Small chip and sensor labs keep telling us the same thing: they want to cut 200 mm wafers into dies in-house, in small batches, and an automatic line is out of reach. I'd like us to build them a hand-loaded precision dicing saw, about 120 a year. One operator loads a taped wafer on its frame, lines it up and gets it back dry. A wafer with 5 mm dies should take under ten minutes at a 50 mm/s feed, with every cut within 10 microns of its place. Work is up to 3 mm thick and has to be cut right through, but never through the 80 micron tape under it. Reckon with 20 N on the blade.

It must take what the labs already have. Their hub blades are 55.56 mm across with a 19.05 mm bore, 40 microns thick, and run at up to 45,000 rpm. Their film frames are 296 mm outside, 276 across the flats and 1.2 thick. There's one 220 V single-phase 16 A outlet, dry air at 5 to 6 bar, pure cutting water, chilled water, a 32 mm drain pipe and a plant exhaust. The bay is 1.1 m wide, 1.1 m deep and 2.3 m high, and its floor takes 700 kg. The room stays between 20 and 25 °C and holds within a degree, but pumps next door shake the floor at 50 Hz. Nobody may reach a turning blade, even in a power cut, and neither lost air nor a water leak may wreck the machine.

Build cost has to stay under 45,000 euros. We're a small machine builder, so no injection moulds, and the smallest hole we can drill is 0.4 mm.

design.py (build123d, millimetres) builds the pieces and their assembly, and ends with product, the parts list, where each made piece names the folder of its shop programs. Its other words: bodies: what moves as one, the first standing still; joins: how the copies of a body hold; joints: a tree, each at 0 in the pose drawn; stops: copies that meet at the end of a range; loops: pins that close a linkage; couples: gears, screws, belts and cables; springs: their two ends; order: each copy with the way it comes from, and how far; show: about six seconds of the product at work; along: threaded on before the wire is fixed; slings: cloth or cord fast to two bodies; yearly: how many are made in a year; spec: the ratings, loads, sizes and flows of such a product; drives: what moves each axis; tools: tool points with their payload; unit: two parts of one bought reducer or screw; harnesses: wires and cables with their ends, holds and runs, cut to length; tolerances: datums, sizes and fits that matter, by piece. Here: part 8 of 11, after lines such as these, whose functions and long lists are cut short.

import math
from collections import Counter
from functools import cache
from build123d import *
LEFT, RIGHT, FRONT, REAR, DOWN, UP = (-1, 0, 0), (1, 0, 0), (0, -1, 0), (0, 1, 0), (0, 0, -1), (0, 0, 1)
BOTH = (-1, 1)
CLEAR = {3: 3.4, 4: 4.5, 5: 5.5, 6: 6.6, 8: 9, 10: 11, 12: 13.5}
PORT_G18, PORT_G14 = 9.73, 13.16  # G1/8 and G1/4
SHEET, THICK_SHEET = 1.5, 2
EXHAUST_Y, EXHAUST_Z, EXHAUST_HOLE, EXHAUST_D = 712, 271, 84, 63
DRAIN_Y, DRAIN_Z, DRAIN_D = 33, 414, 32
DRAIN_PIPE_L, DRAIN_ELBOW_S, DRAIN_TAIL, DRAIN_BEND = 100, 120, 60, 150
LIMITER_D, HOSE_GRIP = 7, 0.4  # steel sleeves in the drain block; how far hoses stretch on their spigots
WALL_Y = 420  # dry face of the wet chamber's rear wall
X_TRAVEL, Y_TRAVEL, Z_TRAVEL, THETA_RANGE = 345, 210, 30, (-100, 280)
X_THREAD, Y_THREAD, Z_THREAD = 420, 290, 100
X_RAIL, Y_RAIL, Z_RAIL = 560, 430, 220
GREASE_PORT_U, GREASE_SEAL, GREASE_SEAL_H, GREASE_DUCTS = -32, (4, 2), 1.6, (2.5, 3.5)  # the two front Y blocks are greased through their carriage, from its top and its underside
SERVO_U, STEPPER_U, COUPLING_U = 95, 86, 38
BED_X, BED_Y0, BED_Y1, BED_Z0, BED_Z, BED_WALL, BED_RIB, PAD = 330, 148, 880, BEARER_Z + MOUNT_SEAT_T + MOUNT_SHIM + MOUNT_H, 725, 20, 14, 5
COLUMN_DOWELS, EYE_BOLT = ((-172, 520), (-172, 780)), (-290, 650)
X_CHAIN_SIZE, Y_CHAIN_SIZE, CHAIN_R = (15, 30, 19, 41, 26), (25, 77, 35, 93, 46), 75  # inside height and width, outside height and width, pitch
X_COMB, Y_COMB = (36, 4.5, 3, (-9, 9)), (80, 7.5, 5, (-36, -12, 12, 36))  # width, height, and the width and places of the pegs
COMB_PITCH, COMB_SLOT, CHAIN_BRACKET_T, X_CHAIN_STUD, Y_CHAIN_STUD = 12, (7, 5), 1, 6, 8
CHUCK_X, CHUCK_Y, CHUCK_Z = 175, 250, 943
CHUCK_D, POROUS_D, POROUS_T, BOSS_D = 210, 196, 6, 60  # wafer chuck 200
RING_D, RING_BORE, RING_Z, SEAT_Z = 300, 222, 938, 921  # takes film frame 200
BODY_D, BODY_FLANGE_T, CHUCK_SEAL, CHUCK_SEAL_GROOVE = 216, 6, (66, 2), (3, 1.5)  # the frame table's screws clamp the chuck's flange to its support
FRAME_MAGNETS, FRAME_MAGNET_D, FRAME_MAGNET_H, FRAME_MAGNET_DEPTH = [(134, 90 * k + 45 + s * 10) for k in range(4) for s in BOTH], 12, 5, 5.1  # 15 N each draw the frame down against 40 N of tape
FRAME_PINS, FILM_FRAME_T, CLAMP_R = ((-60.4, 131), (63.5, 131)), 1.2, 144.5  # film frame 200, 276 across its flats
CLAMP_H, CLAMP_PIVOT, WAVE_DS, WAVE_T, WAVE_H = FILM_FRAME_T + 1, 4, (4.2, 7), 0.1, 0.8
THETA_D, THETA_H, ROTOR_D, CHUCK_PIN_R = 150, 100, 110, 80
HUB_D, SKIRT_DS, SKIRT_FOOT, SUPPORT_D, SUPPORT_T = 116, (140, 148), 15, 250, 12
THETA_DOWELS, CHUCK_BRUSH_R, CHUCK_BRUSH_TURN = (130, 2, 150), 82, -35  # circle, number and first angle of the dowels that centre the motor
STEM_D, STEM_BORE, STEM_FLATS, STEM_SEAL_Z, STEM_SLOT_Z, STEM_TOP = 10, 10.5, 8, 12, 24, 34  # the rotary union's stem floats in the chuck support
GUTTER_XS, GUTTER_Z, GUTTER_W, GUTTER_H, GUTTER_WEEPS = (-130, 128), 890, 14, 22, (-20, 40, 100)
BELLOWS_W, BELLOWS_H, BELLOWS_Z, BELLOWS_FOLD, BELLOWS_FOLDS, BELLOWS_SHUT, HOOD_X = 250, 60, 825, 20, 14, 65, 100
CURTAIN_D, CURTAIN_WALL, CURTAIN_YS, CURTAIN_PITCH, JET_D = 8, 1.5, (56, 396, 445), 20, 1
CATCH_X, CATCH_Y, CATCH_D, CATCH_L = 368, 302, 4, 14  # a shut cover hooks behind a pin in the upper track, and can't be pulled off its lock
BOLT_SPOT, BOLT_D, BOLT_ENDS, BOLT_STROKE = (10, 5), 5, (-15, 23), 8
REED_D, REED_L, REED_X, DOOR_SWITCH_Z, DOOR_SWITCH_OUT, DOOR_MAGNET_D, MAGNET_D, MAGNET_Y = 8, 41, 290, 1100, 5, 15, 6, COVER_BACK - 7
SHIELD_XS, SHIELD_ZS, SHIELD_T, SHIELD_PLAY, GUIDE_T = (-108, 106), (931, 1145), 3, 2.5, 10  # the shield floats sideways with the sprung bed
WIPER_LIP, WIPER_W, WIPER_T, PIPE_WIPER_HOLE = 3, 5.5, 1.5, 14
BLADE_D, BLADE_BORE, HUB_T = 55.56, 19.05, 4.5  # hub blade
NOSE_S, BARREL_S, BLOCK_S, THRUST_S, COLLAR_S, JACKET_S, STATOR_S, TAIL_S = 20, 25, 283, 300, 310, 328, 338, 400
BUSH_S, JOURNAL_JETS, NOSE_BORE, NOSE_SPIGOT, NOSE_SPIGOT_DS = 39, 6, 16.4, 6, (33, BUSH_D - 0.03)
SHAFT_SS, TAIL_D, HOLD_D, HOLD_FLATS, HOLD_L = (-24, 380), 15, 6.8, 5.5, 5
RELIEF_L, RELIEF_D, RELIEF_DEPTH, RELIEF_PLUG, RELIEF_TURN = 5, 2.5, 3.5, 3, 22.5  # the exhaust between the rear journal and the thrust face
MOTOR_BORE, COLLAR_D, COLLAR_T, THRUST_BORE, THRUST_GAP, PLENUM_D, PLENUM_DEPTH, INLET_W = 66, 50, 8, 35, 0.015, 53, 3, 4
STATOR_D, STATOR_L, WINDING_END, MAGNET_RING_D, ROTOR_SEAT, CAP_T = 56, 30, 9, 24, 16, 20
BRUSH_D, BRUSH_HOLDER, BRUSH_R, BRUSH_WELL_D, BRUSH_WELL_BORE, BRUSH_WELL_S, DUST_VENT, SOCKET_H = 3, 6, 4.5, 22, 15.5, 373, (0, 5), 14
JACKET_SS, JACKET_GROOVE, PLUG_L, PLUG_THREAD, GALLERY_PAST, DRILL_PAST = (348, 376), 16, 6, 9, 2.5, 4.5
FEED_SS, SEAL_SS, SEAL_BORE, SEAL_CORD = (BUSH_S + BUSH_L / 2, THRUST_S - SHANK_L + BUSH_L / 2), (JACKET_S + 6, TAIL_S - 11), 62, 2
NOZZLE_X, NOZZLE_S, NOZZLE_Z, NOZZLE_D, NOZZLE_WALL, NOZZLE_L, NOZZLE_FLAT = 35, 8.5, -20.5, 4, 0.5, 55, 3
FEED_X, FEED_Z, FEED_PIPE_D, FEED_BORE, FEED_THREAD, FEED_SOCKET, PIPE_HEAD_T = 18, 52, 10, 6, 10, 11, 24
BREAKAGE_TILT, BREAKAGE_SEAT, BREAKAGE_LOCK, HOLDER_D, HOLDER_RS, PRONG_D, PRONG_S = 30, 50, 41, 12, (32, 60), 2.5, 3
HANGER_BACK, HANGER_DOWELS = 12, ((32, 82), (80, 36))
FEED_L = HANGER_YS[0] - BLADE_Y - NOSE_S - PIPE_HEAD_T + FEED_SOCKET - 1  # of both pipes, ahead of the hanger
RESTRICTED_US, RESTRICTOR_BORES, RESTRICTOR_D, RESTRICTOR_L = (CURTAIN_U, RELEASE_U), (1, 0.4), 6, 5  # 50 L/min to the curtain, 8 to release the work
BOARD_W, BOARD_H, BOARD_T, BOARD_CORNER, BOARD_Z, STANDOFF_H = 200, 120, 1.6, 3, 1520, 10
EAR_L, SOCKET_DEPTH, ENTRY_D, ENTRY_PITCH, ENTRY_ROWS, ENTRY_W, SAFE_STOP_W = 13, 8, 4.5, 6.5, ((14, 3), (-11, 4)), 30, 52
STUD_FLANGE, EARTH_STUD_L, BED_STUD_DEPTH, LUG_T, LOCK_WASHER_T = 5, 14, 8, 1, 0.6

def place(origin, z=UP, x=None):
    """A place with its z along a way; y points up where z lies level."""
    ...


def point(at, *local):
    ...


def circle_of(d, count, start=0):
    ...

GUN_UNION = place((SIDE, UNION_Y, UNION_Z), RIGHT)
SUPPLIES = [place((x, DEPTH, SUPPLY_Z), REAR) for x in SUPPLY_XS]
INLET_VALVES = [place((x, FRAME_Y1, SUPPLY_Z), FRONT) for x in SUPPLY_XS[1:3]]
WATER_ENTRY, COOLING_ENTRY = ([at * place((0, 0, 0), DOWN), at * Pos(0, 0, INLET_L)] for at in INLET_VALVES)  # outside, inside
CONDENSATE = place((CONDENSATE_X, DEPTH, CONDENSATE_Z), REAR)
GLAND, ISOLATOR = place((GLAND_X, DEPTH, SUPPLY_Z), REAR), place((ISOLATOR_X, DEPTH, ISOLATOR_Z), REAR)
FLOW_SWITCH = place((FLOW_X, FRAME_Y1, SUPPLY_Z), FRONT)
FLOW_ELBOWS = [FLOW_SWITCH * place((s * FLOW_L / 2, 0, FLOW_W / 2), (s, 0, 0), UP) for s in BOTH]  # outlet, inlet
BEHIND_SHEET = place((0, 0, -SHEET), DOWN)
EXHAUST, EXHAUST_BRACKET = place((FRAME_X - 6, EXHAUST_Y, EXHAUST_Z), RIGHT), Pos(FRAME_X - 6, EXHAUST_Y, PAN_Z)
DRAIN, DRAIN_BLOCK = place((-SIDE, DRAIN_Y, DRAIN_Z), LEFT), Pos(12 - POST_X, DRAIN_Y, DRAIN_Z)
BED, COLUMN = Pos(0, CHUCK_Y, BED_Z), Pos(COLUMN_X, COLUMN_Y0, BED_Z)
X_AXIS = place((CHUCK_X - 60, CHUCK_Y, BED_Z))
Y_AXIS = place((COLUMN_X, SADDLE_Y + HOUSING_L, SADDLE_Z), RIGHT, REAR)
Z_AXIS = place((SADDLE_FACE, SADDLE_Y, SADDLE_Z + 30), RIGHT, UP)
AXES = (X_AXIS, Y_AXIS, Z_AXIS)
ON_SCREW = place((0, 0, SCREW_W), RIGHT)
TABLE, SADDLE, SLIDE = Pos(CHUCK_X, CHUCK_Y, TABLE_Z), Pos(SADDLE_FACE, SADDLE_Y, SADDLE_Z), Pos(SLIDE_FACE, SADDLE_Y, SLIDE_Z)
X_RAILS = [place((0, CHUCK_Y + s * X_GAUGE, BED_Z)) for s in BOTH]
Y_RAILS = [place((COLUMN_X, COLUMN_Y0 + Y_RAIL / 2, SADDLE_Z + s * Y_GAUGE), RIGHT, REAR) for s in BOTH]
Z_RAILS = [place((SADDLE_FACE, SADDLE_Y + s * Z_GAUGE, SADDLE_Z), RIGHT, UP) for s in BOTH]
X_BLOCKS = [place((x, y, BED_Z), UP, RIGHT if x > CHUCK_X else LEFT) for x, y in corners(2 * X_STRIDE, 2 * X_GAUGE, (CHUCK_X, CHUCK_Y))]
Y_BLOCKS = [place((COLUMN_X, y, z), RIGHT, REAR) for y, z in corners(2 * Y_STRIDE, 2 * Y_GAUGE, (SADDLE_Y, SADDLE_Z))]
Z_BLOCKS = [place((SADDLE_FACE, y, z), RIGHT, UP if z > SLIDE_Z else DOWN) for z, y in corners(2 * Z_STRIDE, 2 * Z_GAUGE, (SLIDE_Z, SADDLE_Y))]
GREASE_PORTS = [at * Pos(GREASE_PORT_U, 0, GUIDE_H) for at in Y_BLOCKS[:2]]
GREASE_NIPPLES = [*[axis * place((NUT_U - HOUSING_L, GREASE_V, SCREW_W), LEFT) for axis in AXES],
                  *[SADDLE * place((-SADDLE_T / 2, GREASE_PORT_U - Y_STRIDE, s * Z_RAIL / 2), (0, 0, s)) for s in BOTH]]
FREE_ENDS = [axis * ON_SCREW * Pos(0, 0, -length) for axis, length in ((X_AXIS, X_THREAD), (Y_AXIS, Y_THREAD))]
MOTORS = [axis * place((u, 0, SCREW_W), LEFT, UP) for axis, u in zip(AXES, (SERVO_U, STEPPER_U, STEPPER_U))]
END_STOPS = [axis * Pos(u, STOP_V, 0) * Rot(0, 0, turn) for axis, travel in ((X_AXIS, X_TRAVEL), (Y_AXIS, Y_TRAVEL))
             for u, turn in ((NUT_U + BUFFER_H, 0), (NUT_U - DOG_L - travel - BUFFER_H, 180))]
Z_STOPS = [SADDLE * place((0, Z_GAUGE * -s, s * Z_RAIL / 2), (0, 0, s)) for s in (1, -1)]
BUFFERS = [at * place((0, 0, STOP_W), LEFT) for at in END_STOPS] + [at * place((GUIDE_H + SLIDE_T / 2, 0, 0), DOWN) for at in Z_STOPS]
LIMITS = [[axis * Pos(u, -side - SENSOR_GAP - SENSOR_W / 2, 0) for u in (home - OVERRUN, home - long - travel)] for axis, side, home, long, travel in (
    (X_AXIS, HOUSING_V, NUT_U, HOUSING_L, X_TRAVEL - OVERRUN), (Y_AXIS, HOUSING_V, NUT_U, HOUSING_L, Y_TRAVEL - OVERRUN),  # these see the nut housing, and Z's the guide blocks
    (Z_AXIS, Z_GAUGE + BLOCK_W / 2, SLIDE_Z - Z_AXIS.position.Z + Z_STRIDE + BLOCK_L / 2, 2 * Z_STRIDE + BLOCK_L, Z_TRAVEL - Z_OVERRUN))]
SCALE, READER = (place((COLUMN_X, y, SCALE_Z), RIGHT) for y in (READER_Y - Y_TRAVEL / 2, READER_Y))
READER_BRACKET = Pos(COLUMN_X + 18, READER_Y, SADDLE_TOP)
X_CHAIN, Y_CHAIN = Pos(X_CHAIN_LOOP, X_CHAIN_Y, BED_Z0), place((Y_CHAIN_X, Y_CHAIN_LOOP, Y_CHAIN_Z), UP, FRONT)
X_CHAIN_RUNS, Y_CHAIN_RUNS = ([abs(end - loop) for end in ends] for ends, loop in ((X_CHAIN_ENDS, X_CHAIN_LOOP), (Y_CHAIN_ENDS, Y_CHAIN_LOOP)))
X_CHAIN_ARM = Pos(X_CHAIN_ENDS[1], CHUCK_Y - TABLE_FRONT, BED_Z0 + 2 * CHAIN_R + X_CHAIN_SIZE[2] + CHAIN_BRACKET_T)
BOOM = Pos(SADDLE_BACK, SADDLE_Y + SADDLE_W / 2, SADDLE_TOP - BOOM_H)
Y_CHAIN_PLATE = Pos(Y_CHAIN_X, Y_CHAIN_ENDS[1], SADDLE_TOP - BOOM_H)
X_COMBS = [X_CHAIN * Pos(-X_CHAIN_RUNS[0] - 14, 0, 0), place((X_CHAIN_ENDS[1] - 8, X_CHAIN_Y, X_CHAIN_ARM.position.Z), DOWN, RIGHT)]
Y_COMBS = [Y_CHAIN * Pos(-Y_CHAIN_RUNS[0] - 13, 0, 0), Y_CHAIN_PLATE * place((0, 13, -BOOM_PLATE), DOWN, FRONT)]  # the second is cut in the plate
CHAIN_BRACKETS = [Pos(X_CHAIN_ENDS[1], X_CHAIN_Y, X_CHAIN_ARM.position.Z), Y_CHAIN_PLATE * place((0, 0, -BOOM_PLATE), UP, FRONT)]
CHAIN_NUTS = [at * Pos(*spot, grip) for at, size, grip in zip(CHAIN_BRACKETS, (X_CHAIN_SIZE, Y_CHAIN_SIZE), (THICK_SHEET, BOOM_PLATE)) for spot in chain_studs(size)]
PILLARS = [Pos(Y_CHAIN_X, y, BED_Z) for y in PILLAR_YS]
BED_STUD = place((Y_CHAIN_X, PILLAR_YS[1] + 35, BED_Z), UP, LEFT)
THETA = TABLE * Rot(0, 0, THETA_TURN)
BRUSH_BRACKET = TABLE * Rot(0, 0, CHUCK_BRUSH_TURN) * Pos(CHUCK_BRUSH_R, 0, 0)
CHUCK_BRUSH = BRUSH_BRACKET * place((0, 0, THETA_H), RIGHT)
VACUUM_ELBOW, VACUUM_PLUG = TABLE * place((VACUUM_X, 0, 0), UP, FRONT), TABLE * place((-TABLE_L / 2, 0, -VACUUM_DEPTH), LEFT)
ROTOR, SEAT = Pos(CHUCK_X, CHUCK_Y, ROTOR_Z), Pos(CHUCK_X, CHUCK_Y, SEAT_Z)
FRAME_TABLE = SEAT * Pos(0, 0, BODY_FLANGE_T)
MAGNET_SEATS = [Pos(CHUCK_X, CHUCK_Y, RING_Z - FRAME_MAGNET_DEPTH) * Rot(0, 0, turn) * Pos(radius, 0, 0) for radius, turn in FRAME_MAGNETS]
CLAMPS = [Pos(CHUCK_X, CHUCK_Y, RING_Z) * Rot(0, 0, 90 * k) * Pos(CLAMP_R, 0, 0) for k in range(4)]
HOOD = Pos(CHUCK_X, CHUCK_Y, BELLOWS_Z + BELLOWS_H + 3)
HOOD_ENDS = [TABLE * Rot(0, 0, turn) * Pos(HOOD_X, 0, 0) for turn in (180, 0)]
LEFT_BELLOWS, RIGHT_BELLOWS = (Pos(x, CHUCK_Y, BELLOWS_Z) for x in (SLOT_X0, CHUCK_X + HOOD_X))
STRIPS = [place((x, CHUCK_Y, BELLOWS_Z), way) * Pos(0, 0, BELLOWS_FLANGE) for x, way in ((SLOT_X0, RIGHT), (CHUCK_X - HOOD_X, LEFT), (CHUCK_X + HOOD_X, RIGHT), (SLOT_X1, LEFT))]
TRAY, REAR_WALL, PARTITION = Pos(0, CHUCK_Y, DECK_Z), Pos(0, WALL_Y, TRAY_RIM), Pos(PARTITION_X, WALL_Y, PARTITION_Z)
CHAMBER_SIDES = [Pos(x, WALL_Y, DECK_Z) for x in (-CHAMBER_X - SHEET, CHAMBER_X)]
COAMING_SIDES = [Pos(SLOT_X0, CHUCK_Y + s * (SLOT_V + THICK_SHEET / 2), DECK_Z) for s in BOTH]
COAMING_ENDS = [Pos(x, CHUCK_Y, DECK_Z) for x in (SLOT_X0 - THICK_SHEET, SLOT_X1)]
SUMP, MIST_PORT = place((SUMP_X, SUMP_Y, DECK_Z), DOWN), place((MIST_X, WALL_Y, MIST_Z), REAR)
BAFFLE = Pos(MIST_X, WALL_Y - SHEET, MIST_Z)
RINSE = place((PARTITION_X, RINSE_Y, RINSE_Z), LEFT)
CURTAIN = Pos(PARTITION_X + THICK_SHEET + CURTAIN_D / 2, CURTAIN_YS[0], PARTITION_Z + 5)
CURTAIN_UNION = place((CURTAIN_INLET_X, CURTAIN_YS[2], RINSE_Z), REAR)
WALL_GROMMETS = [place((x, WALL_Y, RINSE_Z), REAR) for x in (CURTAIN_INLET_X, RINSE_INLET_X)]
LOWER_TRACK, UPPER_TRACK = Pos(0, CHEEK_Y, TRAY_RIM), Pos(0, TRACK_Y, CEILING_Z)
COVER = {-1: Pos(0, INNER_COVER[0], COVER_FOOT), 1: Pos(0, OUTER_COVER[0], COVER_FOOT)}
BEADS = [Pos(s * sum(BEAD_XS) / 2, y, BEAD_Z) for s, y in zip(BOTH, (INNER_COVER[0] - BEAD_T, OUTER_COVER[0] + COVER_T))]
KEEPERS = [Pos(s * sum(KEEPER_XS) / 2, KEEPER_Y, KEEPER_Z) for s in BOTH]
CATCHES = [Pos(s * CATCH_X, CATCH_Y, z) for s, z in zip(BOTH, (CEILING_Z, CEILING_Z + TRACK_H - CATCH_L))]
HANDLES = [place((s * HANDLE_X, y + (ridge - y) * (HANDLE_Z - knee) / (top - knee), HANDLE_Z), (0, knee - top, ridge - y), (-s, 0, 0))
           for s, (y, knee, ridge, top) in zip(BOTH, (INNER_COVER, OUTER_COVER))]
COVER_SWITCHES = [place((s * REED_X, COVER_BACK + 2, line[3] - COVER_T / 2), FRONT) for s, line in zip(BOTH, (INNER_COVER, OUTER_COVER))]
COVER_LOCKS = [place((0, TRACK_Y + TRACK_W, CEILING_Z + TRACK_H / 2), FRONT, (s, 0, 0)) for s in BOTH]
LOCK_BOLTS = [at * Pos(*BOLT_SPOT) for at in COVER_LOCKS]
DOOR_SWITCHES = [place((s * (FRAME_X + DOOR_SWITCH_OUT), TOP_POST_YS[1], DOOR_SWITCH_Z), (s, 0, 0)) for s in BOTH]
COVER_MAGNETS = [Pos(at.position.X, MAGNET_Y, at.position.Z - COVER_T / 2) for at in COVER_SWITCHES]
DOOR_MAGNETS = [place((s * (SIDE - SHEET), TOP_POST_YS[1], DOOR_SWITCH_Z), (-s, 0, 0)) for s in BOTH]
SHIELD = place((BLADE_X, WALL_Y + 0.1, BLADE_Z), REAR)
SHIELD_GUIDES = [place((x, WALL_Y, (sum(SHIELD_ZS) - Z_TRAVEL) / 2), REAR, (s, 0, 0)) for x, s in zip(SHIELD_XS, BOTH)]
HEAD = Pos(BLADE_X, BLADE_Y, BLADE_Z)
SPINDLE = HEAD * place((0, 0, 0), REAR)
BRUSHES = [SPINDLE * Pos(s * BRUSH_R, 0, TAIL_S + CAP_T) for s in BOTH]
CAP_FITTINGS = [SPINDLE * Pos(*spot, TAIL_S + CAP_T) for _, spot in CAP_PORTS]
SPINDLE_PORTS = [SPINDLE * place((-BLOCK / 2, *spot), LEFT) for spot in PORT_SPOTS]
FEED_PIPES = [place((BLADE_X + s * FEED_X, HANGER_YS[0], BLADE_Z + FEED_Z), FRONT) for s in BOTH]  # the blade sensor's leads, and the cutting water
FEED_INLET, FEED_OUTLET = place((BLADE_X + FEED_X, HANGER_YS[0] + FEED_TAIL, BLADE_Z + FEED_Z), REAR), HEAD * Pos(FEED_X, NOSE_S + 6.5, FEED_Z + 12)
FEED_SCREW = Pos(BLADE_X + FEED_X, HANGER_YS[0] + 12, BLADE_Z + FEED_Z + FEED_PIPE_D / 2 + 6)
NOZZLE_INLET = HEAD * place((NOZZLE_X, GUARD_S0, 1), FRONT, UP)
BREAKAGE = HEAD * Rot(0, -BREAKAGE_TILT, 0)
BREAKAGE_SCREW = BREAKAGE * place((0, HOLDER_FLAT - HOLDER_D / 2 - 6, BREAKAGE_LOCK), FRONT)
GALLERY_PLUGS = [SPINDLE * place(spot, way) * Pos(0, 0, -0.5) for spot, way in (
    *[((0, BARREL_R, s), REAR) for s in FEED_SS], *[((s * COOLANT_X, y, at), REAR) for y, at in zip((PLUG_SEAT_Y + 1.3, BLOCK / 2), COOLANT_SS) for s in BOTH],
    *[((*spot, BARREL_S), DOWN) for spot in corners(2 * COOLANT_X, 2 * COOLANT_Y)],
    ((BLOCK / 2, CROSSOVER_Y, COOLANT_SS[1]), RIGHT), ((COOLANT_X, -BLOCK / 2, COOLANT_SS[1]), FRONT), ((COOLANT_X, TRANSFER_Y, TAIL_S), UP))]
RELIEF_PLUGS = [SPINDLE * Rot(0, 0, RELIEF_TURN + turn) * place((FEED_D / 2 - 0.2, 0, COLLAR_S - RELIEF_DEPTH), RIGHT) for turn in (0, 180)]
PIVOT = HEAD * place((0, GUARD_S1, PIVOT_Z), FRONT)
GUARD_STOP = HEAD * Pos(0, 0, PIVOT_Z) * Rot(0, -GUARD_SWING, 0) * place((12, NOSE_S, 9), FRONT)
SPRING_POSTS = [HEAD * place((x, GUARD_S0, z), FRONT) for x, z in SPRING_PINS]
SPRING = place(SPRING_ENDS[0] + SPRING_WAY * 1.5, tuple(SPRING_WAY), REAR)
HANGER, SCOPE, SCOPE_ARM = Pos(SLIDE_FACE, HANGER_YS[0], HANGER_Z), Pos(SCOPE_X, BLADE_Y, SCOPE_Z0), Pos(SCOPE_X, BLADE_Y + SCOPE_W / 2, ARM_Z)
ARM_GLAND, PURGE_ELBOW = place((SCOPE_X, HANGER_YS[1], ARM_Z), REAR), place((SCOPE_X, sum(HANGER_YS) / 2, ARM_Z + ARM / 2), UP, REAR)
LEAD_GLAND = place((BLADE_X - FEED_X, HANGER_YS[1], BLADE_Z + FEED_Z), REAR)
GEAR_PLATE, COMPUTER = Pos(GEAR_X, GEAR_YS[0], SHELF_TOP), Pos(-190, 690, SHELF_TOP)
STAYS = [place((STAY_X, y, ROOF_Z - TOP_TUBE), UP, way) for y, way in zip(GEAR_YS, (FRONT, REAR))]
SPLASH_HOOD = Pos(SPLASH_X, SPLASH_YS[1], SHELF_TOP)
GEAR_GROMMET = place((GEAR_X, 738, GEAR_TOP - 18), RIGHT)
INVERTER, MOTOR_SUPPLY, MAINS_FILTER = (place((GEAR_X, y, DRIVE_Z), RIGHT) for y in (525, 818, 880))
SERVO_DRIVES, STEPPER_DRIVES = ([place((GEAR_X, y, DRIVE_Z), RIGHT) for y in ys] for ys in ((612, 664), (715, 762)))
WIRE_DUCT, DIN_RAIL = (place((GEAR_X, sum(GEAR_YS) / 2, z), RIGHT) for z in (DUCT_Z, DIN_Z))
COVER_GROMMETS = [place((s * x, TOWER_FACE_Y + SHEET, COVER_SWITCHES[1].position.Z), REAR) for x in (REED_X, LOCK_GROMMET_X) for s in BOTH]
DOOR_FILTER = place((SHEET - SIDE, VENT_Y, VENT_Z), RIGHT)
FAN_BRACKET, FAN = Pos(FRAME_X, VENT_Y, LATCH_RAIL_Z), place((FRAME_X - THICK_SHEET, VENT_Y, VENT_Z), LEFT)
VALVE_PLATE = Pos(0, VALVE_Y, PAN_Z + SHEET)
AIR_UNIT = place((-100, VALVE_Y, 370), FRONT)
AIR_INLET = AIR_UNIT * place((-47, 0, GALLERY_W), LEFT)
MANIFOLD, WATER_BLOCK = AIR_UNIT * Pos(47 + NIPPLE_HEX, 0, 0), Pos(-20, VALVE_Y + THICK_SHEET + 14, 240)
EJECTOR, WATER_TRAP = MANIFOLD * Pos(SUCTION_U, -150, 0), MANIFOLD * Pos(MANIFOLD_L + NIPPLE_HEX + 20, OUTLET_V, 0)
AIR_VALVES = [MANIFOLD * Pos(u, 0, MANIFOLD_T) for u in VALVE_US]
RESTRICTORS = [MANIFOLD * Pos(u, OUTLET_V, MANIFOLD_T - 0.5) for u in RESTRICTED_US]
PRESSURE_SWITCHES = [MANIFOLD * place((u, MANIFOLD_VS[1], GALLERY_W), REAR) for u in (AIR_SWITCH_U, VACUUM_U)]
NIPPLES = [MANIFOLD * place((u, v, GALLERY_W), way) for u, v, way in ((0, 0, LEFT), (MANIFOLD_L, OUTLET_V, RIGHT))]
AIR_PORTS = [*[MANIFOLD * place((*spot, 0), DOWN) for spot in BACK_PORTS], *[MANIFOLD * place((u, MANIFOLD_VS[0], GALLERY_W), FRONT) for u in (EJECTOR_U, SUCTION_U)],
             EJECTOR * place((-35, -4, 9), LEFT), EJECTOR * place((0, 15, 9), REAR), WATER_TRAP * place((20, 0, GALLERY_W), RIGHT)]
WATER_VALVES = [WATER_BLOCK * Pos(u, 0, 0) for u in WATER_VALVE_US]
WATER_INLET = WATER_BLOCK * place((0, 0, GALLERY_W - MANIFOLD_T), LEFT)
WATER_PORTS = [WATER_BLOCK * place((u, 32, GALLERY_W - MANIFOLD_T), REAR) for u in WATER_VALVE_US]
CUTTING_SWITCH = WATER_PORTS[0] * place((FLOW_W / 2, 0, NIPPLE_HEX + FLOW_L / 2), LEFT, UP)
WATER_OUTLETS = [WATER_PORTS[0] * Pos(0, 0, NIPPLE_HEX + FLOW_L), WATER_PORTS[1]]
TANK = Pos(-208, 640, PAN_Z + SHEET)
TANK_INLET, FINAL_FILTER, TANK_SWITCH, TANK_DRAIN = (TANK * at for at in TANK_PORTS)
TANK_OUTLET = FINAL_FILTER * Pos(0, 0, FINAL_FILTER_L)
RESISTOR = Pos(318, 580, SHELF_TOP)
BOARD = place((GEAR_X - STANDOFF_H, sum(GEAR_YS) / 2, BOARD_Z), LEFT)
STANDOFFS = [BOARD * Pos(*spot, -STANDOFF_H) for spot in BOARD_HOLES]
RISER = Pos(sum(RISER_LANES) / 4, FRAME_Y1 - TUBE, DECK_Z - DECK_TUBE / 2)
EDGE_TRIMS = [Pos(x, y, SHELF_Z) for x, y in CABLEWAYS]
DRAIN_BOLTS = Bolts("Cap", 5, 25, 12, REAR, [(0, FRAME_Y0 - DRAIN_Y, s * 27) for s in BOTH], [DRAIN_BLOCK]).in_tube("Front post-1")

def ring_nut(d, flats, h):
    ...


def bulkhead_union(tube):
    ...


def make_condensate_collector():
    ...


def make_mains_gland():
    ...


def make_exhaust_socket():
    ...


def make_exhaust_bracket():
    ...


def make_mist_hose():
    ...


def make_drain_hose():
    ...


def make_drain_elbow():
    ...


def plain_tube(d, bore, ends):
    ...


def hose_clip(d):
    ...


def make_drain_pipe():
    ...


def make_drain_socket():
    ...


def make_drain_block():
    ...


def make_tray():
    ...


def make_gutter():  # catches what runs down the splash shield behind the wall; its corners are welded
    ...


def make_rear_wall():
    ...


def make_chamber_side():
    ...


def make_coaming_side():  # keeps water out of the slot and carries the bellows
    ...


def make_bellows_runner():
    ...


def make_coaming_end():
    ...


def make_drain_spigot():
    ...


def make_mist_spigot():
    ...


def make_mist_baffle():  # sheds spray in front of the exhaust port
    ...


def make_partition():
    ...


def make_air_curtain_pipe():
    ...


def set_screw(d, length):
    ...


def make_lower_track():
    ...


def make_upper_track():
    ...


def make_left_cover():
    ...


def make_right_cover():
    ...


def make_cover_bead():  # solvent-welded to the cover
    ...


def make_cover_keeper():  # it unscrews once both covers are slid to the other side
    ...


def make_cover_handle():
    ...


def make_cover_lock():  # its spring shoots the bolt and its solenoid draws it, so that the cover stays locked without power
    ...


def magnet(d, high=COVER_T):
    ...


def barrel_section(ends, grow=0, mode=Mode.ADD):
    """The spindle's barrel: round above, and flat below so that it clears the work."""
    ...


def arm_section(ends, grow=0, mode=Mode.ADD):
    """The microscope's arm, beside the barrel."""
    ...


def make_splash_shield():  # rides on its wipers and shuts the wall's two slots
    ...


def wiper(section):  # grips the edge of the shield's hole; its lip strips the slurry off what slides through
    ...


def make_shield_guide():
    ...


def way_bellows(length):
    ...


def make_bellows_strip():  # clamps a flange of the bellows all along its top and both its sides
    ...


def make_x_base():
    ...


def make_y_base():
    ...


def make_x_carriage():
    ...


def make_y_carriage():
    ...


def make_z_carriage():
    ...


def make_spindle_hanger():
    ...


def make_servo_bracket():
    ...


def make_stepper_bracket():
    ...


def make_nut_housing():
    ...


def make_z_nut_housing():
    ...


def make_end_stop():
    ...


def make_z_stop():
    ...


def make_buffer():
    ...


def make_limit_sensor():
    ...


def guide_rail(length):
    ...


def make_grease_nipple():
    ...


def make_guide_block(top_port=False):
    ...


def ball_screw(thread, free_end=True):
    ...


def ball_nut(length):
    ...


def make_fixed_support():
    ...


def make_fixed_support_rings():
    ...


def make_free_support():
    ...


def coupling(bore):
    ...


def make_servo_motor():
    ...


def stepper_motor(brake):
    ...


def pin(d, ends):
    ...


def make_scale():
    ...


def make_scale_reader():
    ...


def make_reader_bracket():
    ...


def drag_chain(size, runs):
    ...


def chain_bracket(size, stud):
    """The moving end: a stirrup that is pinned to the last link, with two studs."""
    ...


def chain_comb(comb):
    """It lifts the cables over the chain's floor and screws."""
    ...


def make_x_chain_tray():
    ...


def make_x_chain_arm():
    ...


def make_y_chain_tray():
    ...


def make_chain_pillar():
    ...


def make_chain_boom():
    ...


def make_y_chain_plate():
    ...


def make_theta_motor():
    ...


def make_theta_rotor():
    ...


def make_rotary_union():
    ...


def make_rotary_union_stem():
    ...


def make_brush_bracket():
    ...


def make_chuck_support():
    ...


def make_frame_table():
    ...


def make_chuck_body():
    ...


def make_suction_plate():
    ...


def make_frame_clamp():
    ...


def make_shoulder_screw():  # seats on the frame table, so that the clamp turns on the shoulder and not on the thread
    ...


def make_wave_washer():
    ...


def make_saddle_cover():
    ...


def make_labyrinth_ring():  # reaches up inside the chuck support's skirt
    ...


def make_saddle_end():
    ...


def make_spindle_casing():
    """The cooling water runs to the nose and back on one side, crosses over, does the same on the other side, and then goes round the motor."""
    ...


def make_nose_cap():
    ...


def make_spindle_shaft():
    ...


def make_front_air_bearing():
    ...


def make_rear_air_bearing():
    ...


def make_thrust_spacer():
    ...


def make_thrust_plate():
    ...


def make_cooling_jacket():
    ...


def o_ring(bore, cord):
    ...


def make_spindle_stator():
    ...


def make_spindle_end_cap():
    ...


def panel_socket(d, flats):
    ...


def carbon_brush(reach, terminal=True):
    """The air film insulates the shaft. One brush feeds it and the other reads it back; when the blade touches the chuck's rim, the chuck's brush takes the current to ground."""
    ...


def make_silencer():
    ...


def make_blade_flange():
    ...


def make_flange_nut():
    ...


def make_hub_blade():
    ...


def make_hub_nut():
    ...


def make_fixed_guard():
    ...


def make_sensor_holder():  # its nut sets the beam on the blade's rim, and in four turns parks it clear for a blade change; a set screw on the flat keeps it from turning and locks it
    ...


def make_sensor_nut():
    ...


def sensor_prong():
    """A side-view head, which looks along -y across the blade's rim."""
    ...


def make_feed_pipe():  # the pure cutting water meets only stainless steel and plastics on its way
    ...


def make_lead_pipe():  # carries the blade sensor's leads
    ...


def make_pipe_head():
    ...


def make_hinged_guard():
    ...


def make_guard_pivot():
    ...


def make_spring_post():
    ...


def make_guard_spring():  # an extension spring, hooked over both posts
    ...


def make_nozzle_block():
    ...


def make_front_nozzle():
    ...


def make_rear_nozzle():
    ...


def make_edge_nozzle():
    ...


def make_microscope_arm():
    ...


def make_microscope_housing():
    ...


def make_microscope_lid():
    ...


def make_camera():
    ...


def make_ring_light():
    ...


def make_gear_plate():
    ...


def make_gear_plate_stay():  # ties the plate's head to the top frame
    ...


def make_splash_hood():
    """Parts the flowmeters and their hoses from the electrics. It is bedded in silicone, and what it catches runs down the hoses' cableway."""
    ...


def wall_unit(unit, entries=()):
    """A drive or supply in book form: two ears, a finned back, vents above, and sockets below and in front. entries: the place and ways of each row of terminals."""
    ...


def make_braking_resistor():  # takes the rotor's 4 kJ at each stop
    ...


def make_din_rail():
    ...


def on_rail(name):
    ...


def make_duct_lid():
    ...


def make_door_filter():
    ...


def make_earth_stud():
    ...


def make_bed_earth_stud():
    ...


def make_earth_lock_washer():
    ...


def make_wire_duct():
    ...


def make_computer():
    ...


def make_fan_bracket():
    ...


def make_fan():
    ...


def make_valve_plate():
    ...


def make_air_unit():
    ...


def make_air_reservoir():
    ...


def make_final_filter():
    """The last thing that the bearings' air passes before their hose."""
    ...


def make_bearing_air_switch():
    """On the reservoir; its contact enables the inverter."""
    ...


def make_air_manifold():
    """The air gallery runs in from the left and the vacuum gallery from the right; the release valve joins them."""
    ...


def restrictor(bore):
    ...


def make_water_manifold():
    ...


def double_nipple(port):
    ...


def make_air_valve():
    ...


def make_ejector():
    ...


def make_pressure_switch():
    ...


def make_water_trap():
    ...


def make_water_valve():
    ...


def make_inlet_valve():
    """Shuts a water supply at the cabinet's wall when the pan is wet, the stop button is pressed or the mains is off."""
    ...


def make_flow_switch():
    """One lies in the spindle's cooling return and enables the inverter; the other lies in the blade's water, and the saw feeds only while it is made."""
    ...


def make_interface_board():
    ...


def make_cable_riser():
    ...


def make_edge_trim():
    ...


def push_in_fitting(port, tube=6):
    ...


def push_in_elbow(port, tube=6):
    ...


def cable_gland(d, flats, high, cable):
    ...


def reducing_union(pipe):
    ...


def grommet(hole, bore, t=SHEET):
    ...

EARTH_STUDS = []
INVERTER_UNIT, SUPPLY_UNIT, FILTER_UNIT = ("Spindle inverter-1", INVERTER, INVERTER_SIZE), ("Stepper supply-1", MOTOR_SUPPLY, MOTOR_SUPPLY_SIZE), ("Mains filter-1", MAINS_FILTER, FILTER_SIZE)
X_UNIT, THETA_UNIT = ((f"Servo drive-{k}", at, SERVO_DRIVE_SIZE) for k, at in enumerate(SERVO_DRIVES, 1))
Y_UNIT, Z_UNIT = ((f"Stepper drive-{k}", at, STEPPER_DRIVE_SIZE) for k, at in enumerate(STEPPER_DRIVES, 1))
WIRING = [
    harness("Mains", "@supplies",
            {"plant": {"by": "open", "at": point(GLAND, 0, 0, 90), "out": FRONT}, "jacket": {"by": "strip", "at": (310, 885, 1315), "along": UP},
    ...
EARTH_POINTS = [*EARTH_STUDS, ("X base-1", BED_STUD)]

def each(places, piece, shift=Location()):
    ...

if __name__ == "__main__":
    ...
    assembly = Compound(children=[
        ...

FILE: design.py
        *each([SUPPLIES[0], CONDENSATE], bulkhead_union(10)),  # Supply union
        SUPPLIES[3] * bulkhead_union(6),  # Cooling union-1
        *each(INLET_VALVES, make_inlet_valve()),  # Inlet valve
        *each(COOLING_ENTRY, push_in_fitting(PORT_G14)),  # Cooling fitting
        CONDENSATE * make_condensate_collector(),  # Condensate collector-1
        *each([FLOW_SWITCH, CUTTING_SWITCH], make_flow_switch()),  # Flow switch
        *each(FLOW_ELBOWS, push_in_elbow(PORT_G18)),  # Cooling elbow
        GLAND * make_mains_gland(),  # Mains gland-1
        *each([GUN_UNION, SUPPLIES[0], CONDENSATE, SUPPLIES[3], GLAND, RINSE * Pos(0, 0, SHEET - THICK_SHEET)], ring_nut(20, 24, 5), BEHIND_SHEET),  # Union nut
        EXHAUST * make_exhaust_socket(),  # Exhaust socket-1
        EXHAUST_BRACKET * make_exhaust_bracket(),  # Exhaust bracket-1
        MIST_PORT * make_mist_hose(),  # Mist hose-1
        *each([MIST_PORT * Pos(0, 0, 20), EXHAUST * Pos(0, 0, -24)], hose_clip(EXHAUST_D + 3)),  # Mist hose clip
        SUMP * make_drain_hose(),  # Drain hose-1
        *each([SUMP * Pos(0, 0, 46) * Rot(0, 0, 90), Pos(point(DRAIN, 0, DRAIN_TAIL - 20, -DRAIN_ELBOW_S))], hose_clip(DRAIN_D + 3)),  # Drain hose clip
        DRAIN * make_drain_pipe(),  # Drain pipe-1
        DRAIN * make_drain_elbow(),  # Drain elbow-1
        DRAIN * make_drain_socket(),  # Drain socket-1
        DRAIN_BLOCK * make_drain_block(),  # Drain block-1
        *each(DRAIN_BOLTS.faces, plain_tube(LIMITER_D - 0.1, CLEAR[DRAIN_BOLTS.d], (0, DRAIN_BOLTS.grip))),  # Drain block sleeve
        TRAY * make_tray(),  # Tray-1
        REAR_WALL * make_rear_wall(),  # Rear wall-1
        *each(CHAMBER_SIDES, make_chamber_side()),  # Chamber side
        *each(COAMING_SIDES, make_coaming_side()),  # Coaming side
        *each(COAMING_SIDES, make_bellows_runner()),  # Bellows runner
        *each(COAMING_ENDS, make_coaming_end()),  # Coaming end
        SUMP * make_drain_spigot(),  # Drain spigot-1
        MIST_PORT * make_mist_spigot(),  # Mist spigot-1
        BAFFLE * make_mist_baffle(),  # Mist baffle-1
        Pos(0, WALL_Y, GUTTER_Z) * make_gutter(),  # Gutter-1
        PARTITION * make_partition(),  # Partition-1
        CURTAIN * make_air_curtain_pipe(),  # Air curtain pipe-1
        CURTAIN * place((0, 0, 0), FRONT) * set_screw(6, 6),  # Curtain plug-1
        CURTAIN_UNION * reducing_union(CURTAIN_D),  # Curtain union-1
        WALL_GROMMETS[0] * grommet(12, CURTAIN_D),  # Wall grommet-1
        WALL_GROMMETS[1] * grommet(12, 6),  # Hose grommet-1
        *each([VACUUM_PLUG, *GALLERY_PLUGS], set_screw(5, PLUG_L)),  # Pipe plug
        *each(RELIEF_PLUGS, set_screw(RELIEF_PLUG, RELIEF_PLUG)),  # Bearing plug
        LOWER_TRACK * make_lower_track(),  # Lower track-1
        UPPER_TRACK * make_upper_track(),  # Upper track-1
        COVER[-1] * make_left_cover(),  # Left cover-1
        COVER[1] * make_right_cover(),  # Right cover-1
        *each(HANDLES, make_cover_handle()),  # Cover handle
        *each(COVER_SWITCHES, pin(REED_D, (-REED_L, 0))),  # Cover switch
        *each(COVER_LOCKS, make_cover_lock()),  # Cover lock
        *each(LOCK_BOLTS, pin(BOLT_D, BOLT_ENDS)),  # Cover lock bolt
        *each(DOOR_SWITCHES, pin(REED_D, (-REED_L, 0))),  # Door switch
        *each(DOOR_SWITCHES, ring_nut(REED_D, 13, 4), Pos(0, 0, -DOOR_SWITCH_OUT)),  # Door switch nut
        *each(COVER_MAGNETS, magnet(MAGNET_D)),  # Cover magnet
        *each(BEADS, make_cover_bead()),  # Cover bead
        *each(KEEPERS, make_cover_keeper()),  # Cover keeper
        *each(CATCHES, pin(CATCH_D, (0, CATCH_L))),  # Cover catch pin
        *each(DOOR_MAGNETS, magnet(DOOR_MAGNET_D)),  # Door magnet
        SHIELD * make_splash_shield(),  # Splash shield-1
        SHIELD * wiper(barrel_section),  # Barrel wiper-1
        SHIELD * wiper(arm_section),  # Arm wiper-1
        *each([SHIELD * Pos(s * FEED_X, FEED_Z, SHIELD_T) for s in BOTH], grommet(PIPE_WIPER_HOLE, FEED_PIPE_D, SHIELD_T)),  # Pipe wiper
        *each(SHIELD_GUIDES, make_shield_guide()),  # Shield guide
        LEFT_BELLOWS * way_bellows(BELLOWS_SHUT + X_TRAVEL),  # Left bellows-1
        RIGHT_BELLOWS * way_bellows(BELLOWS_SHUT),  # Right bellows-1
        *each(STRIPS, make_bellows_strip()),  # Bellows strip
        BED * make_x_base(),  # X base-1
        COLUMN * make_y_base(),  # Y base-1
        *each([Pos(x, y, BED_Z - 14) for x, y in COLUMN_DOWELS], pin(8, (0, 35))),  # Column dowel
        TABLE * make_x_carriage(),  # X carriage-1
        SADDLE * make_y_carriage(),  # Y carriage-1
        SLIDE * make_z_carriage(),  # Z carriage-1
        HANGER * make_spindle_hanger(),  # Spindle hanger-1
        *each([HANGER * place((0, *spot), RIGHT) for spot in HANGER_DOWELS], pin(6, (0, 20)), Pos(0, 0, -10)),  # Hanger dowel
        *each(X_RAILS, guide_rail(X_RAIL)),  # X rail
        *each(Y_RAILS, guide_rail(Y_RAIL)),  # Y rail
        *each(Z_RAILS, guide_rail(Z_RAIL)),  # Z rail
        *each(X_BLOCKS, make_guide_block()),  # X block
        *each(Y_BLOCKS[:2], make_guide_block(top_port=True)),  # Y front block
        *each(Y_BLOCKS[2:], make_guide_block()),  # Y block
        *each(Z_BLOCKS, make_guide_block()),  # Z block
        X_AXIS * ON_SCREW * ball_screw(X_THREAD),  # X ball screw-1
        Y_AXIS * ON_SCREW * ball_screw(Y_THREAD),  # Y ball screw-1
        Z_AXIS * ON_SCREW * ball_screw(Z_THREAD, False),  # Z ball screw-1
        X_AXIS * ON_SCREW * ball_nut(57),  # X ball nut-1
        Y_AXIS * ON_SCREW * ball_nut(50),  # Y ball nut-1
        Z_AXIS * ON_SCREW * ball_nut(50),  # Z ball nut-1
        *each(AXES[:2], make_nut_housing()),  # Nut housing
        Z_AXIS * make_z_nut_housing(),  # Z nut housing-1
        *each(GREASE_NIPPLES, make_grease_nipple()),  # Grease nipple
        *each(GREASE_PORTS, o_ring(*GREASE_SEAL), Pos(0, 0, -GREASE_SEAL_H / 2)),  # Grease port seal
        *each(AXES, make_fixed_support(), ON_SCREW),  # Fixed support
        *each(AXES, make_fixed_support_rings(), ON_SCREW),  # Fixed support rings
        *each(FREE_ENDS, make_free_support()),  # Free support
        *each(FREE_ENDS, plain_tube(18, 10, (-8, 0))),  # Free support ring
        X_AXIS * make_servo_bracket(),  # Servo bracket-1
        *each(AXES[1:], make_stepper_bracket()),  # Stepper bracket
        X_AXIS * ON_SCREW * Pos(0, 0, COUPLING_U) * coupling(14),  # Servo coupling-1
        *each(AXES[1:], coupling(8), ON_SCREW * Pos(0, 0, COUPLING_U)),  # Stepper coupling
        MOTORS[0] * make_servo_motor(),  # X motor-1
        MOTORS[0] * pin(14, (-75, 30)),  # X motor shaft-1
        MOTORS[1] * stepper_motor(False),  # Y motor-1
        MOTORS[1] * pin(8, (-70, 21)),  # Y motor shaft-1
        MOTORS[2] * Rot(0, 0, 180) * stepper_motor(True),  # Z motor-1
        MOTORS[2] * pin(8, (-70, 21)),  # Z motor shaft-1
        *each(END_STOPS, make_end_stop()),  # End stop
        *each(Z_STOPS, make_z_stop()),  # Z stop
        *each(BUFFERS, make_buffer()),  # Buffer
        *each(sum(LIMITS, []), make_limit_sensor()),  # Limit sensor
        SCALE * make_scale(),  # Scale-1
        READER * make_scale_reader(),  # Scale reader-1
        READER_BRACKET * make_reader_bracket(),  # Reader bracket-1
        X_CHAIN * drag_chain(X_CHAIN_SIZE, X_CHAIN_RUNS),  # X drag chain-1
        CHAIN_BRACKETS[0] * chain_bracket(X_CHAIN_SIZE, X_CHAIN_STUD),  # X chain bracket-1
        X_CHAIN * make_x_chain_tray(),  # X chain tray-1
        X_CHAIN_ARM * make_x_chain_arm(),  # X chain arm-1
        Y_CHAIN * drag_chain(Y_CHAIN_SIZE, Y_CHAIN_RUNS),  # Y drag chain-1
        CHAIN_BRACKETS[1] * chain_bracket(Y_CHAIN_SIZE, Y_CHAIN_STUD),  # Y chain bracket-1
        *each(CHAIN_NUTS, ring_nut(4, 7, 3.2)),  # Chain nut
        Y_CHAIN * make_y_chain_tray(),  # Y chain tray-1
        *each(PILLARS, make_chain_pillar()),  # Chain pillar
        BOOM * make_chain_boom(),  # Chain boom-1
        Y_CHAIN_PLATE * make_y_chain_plate(),  # Y chain plate-1
        *each(X_COMBS, chain_comb(X_COMB)),  # X chain comb
        Y_COMBS[0] * chain_comb(Y_COMB),  # Y chain comb-1
        VACUUM_ELBOW * push_in_elbow(PORT_G18),  # Vacuum elbow-1
        THETA * make_theta_motor(),  # Theta motor-1
        TABLE * make_theta_rotor(),  # Theta rotor-1
        TABLE * make_rotary_union(),  # Rotary union-1
        ROTOR * make_rotary_union_stem(),  # Rotary union stem-1
        ROTOR * Pos(0, 0, STEM_SEAL_Z) * o_ring(8, 1.5),  # Stem seal-1
        *each([THETA * Pos(*spot, -10) for spot in circle_of(*THETA_DOWELS)], pin(6, (0, 20))),  # Theta dowel
        BRUSH_BRACKET * make_brush_bracket(),  # Brush bracket-1
        CHUCK_BRUSH * carbon_brush(CHUCK_BRUSH_R - HUB_D / 2, False),  # Chuck brush-1
        CHUCK_BRUSH * place((0, 0, -THICK_SHEET), DOWN) * ring_nut(BRUSH_HOLDER, 10, 3),  # Chuck brush nut-1
        ROTOR * make_chuck_support(),  # Chuck support-1
        SEAT * Pos(CHUCK_PIN_R, 0, -8) * pin(4, (0, 12)),  # Chuck pin-1
        FRAME_TABLE * make_frame_table(),  # Frame table-1
        *each(MAGNET_SEATS, magnet(FRAME_MAGNET_D, FRAME_MAGNET_H)),  # Frame magnet
        SEAT * Pos(0, 0, -CHUCK_SEAL_GROOVE[1] / 2) * o_ring(*CHUCK_SEAL),  # Chuck seal-1
        *each([Pos(CHUCK_X + x, CHUCK_Y + y, RING_Z - 5) for x, y in FRAME_PINS], pin(3, (0, 8))),  # Frame pin
        *each(CLAMPS, make_frame_clamp()),  # Frame clamp
        *each(CLAMPS, make_wave_washer(), Pos(0, 0, CLAMP_H)),  # Wave washer
        *each(CLAMPS, make_shoulder_screw()),  # Shoulder screw M3x8
        SEAT * make_chuck_body(),  # Chuck body-1
        Pos(CHUCK_X, CHUCK_Y, CHUCK_Z - POROUS_T) * make_suction_plate(),  # Suction plate-1
        HOOD * make_saddle_cover(),  # Saddle cover-1
        HOOD * make_labyrinth_ring(),  # Labyrinth ring-1
        *each(HOOD_ENDS, make_saddle_end()),  # Saddle end
        SPINDLE * make_spindle_casing(),  # Spindle casing-1
        SPINDLE * Pos(0, 0, NOSE_S) * make_nose_cap(),  # Nose cap-1
        SPINDLE * make_spindle_shaft(),  # Spindle shaft-1
        SPINDLE * Pos(0, 0, BUSH_S) * make_front_air_bearing(),  # Front air bearing-1
        SPINDLE * Pos(0, 0, THRUST_S) * make_rear_air_bearing(),  # Rear air bearing-1
        SPINDLE * Pos(0, 0, COLLAR_S) * make_thrust_spacer(),  # Thrust spacer-1
        SPINDLE * Pos(0, 0, COLLAR_S + COLLAR_T) * make_thrust_plate(),  # Thrust plate-1
        SPINDLE * Pos(0, 0, JACKET_S) * make_cooling_jacket(),  # Cooling jacket-1
        *each([SPINDLE * Pos(0, 0, s) for s in SEAL_SS], o_ring(SEAL_BORE, SEAL_CORD)),  # Jacket seal
        SPINDLE * Pos(0, 0, STATOR_S) * make_spindle_stator(),  # Spindle stator-1
        SPINDLE * Pos(0, 0, STATOR_S) * plain_tube(MAGNET_RING_D, ROTOR_SEAT, (0, STATOR_L)),  # Spindle rotor-1
        SPINDLE * Pos(0, 0, TAIL_S) * make_spindle_end_cap(),  # Spindle end cap-1
        *each(BRUSHES, carbon_brush(TAIL_S + CAP_T - SHAFT_SS[1])),  # Brush
        CAP_FITTINGS[0] * panel_socket(16, 19),  # Motor socket-1
        CAP_FITTINGS[1] * panel_socket(12, 15),  # Hall socket-1
        CAP_FITTINGS[2] * make_silencer(),  # Silencer-1
        *each(SPINDLE_PORTS, push_in_fitting(PORT_G18)),  # Head fitting
        FEED_PIPES[0] * make_lead_pipe(),  # Lead pipe-1
        FEED_PIPES[1] * make_feed_pipe(),  # Feed pipe-1
        FEED_SCREW * set_screw(4, 6),  # Feed pipe set screw-1
        FEED_INLET * reducing_union(FEED_PIPE_D),  # Feed union-1
        *each(FEED_PIPES, o_ring(8, 1), Pos(0, 0, FEED_L - 4)),  # Feed pipe seal
        HEAD * make_pipe_head(),  # Pipe head-1
        FEED_OUTLET * push_in_fitting(5),  # Pipe head fitting-1
        NOZZLE_INLET * push_in_elbow(5),  # Nozzle elbow-1
        BREAKAGE * make_sensor_holder(),  # Sensor holder-1
        BREAKAGE * Pos(0, 0, BREAKAGE_SEAT) * make_sensor_nut(),  # Sensor nut-1
        BREAKAGE_SCREW * set_screw(4, 6),  # Sensor set screw-1
        BREAKAGE * sensor_prong(),  # Blade sensor emitter-1
        BREAKAGE * Rot(0, 0, 180) * sensor_prong(),  # Blade sensor receiver-1
        SPINDLE * make_blade_flange(),  # Blade flange-1
        SPINDLE * Pos(0, 0, -12) * make_flange_nut(),  # Flange nut-1

        SPINDLE * make_hub_blade(),  # Hub blade-1
        SPINDLE * Pos(0, 0, -HUB_T) * make_hub_nut(),  # Hub nut-1
        HEAD * make_fixed_guard(),  # Fixed guard-1
        HEAD * make_hinged_guard(),  # Hinged guard-1
        PIVOT * make_guard_pivot(),  # Guard pivot-1
        GUARD_STOP * pin(4, (0, 20)),  # Guard stop pin-1
        *each(SPRING_POSTS, make_spring_post()),  # Spring post
        SPRING * make_guard_spring(),  # Guard spring-1
        HEAD * make_nozzle_block(),  # Nozzle block-1
        HEAD * Pos(NOZZLE_X, -NOZZLE_S, 0) * make_front_nozzle(),  # Front nozzle-1
        HEAD * Pos(NOZZLE_X, NOZZLE_S, 0) * make_rear_nozzle(),  # Rear nozzle-1
        HEAD * Pos(NOZZLE_X, 0, 0) * make_edge_nozzle(),  # Edge nozzle-1
        SCOPE_ARM * make_microscope_arm(),  # Microscope arm-1
        ARM_GLAND * cable_gland(20, 24, 28, 7.6),  # Arm gland-1
        LEAD_GLAND * cable_gland(10, 13, 20, 5),  # Lead gland-1
        PURGE_ELBOW * push_in_elbow(PORT_G18),  # Purge elbow-1
        SCOPE * make_microscope_housing(),  # Microscope housing-1
        SCOPE * make_microscope_lid(),  # Microscope lid-1
        SCOPE * make_camera(),  # Camera-1
        SCOPE * make_ring_light(),  # Ring light-1
        GEAR_PLATE * make_gear_plate(),  # Gear plate-1
        *each(STAYS, make_gear_plate_stay()),  # Gear plate stay
        SPLASH_HOOD * make_splash_hood(),  # Splash hood-1
        GEAR_GROMMET * grommet(12, 8, THICK_SHEET),  # Gear plate grommet-1
        INVERTER * wall_unit(INVERTER_UNIT),  # Spindle inverter-1
        RESISTOR * make_braking_resistor(),  # Braking resistor-1
        *each(SERVO_DRIVES, wall_unit(X_UNIT)),  # Servo drive
        *each(STEPPER_DRIVES, wall_unit(Y_UNIT)),  # Stepper drive
        MOTOR_SUPPLY * wall_unit(SUPPLY_UNIT, ENTRY_ROWS),  # Stepper supply-1
        MAINS_FILTER * wall_unit(FILTER_UNIT, ENTRY_ROWS),  # Mains filter-1
        DIN_RAIL * make_din_rail(),  # DIN rail-1
        *on_rail("Breaker"),  # Breaker
        *on_rail("Contactor"),  # Contactor
        *on_rail("Safety relay"),  # Safety relay
        *on_rail("Control supply"),  # Control supply
        *on_rail("Earth block"),  # Earth block
        *on_rail("Fuse block"),  # Fuse block
        *on_rail("Mains block"),  # Mains block
        *on_rail("Control block"),  # Control block
        WIRE_DUCT * make_duct_lid(),  # Duct lid-1
        DOOR_FILTER * make_door_filter(),  # Door filter-1
        *each(COVER_GROMMETS, grommet(12, 8)),  # Bulkhead grommet
        *each([at for _, at in EARTH_STUDS], make_earth_stud()),  # Earth stud
        BED_STUD * make_bed_earth_stud(),  # Bed earth stud-1
        *each([at for _, at in EARTH_POINTS], make_earth_lock_washer(), Pos(0, 0, STUD_FLANGE + LUG_T)),  # Earth lock washer
        *each([at for _, at in EARTH_POINTS], ring_nut(5, 8, 4.7), Pos(0, 0, STUD_FLANGE + LUG_T + LOCK_WASHER_T)),  # Earth nut
        WIRE_DUCT * make_wire_duct(),  # Wire duct-1
        COMPUTER * make_computer(),  # Computer-1
        FAN_BRACKET * make_fan_bracket(),  # Fan bracket-1
        FAN * make_fan(),  # Fan-1
        VALVE_PLATE * make_valve_plate(),  # Valve plate-1
        AIR_UNIT * make_air_unit(),  # Air unit-1
        TANK * make_air_reservoir(),  # Air reservoir-1
        TANK_INLET * push_in_fitting(PORT_G18),  # Check valve-1
        TANK_SWITCH * make_bearing_air_switch(),  # Bearing air switch-1
        *each(AIR_VALVES, make_air_valve()),  # Air valve
        EJECTOR * make_ejector(),  # Ejector-1
        PRESSURE_SWITCHES[0] * make_pressure_switch(),  # Air pressure switch-1
        PRESSURE_SWITCHES[1] * make_pressure_switch(),  # Vacuum switch-1
        WATER_TRAP * make_water_trap(),  # Water trap-1
        *each(WATER_VALVES, make_water_valve()),  # Water valve
        MANIFOLD * make_air_manifold(),  # Air manifold-1
        RESTRICTORS[0] * restrictor(RESTRICTOR_BORES[0]),  # Curtain restrictor-1
        RESTRICTORS[1] * restrictor(RESTRICTOR_BORES[1]),  # Release restrictor-1
        WATER_BLOCK * make_water_manifold(),  # Water manifold-1
        NIPPLES[0] * double_nipple(PORT_G14),  # Air nipple-1
        NIPPLES[1] * double_nipple(PORT_G18),  # Vacuum nipple-1
        WATER_PORTS[0] * double_nipple(PORT_G18),  # Water nipple-1
        FINAL_FILTER * make_final_filter(),  # Final filter-1
        TANK_DRAIN * push_in_elbow(PORT_G18),  # Reservoir drain-1
        *each([*AIR_PORTS, TANK_OUTLET], push_in_fitting(PORT_G18)),  # Air fitting
        *each(WATER_OUTLETS, push_in_fitting(PORT_G18)),  # Water fitting
        *each([AIR_INLET, WATER_INLET, *WATER_ENTRY], push_in_fitting(PORT_G14, 10)),  # Supply fitting
        BOARD * make_interface_board(),  # Interface board-1
        *each(STANDOFFS, plain_tube(4.2, 3, (0, STANDOFF_H))),  # Standoff
        RISER * make_cable_riser(),  # Cable riser-1
        *each(EDGE_TRIMS, make_edge_trim()),  # Edge trim
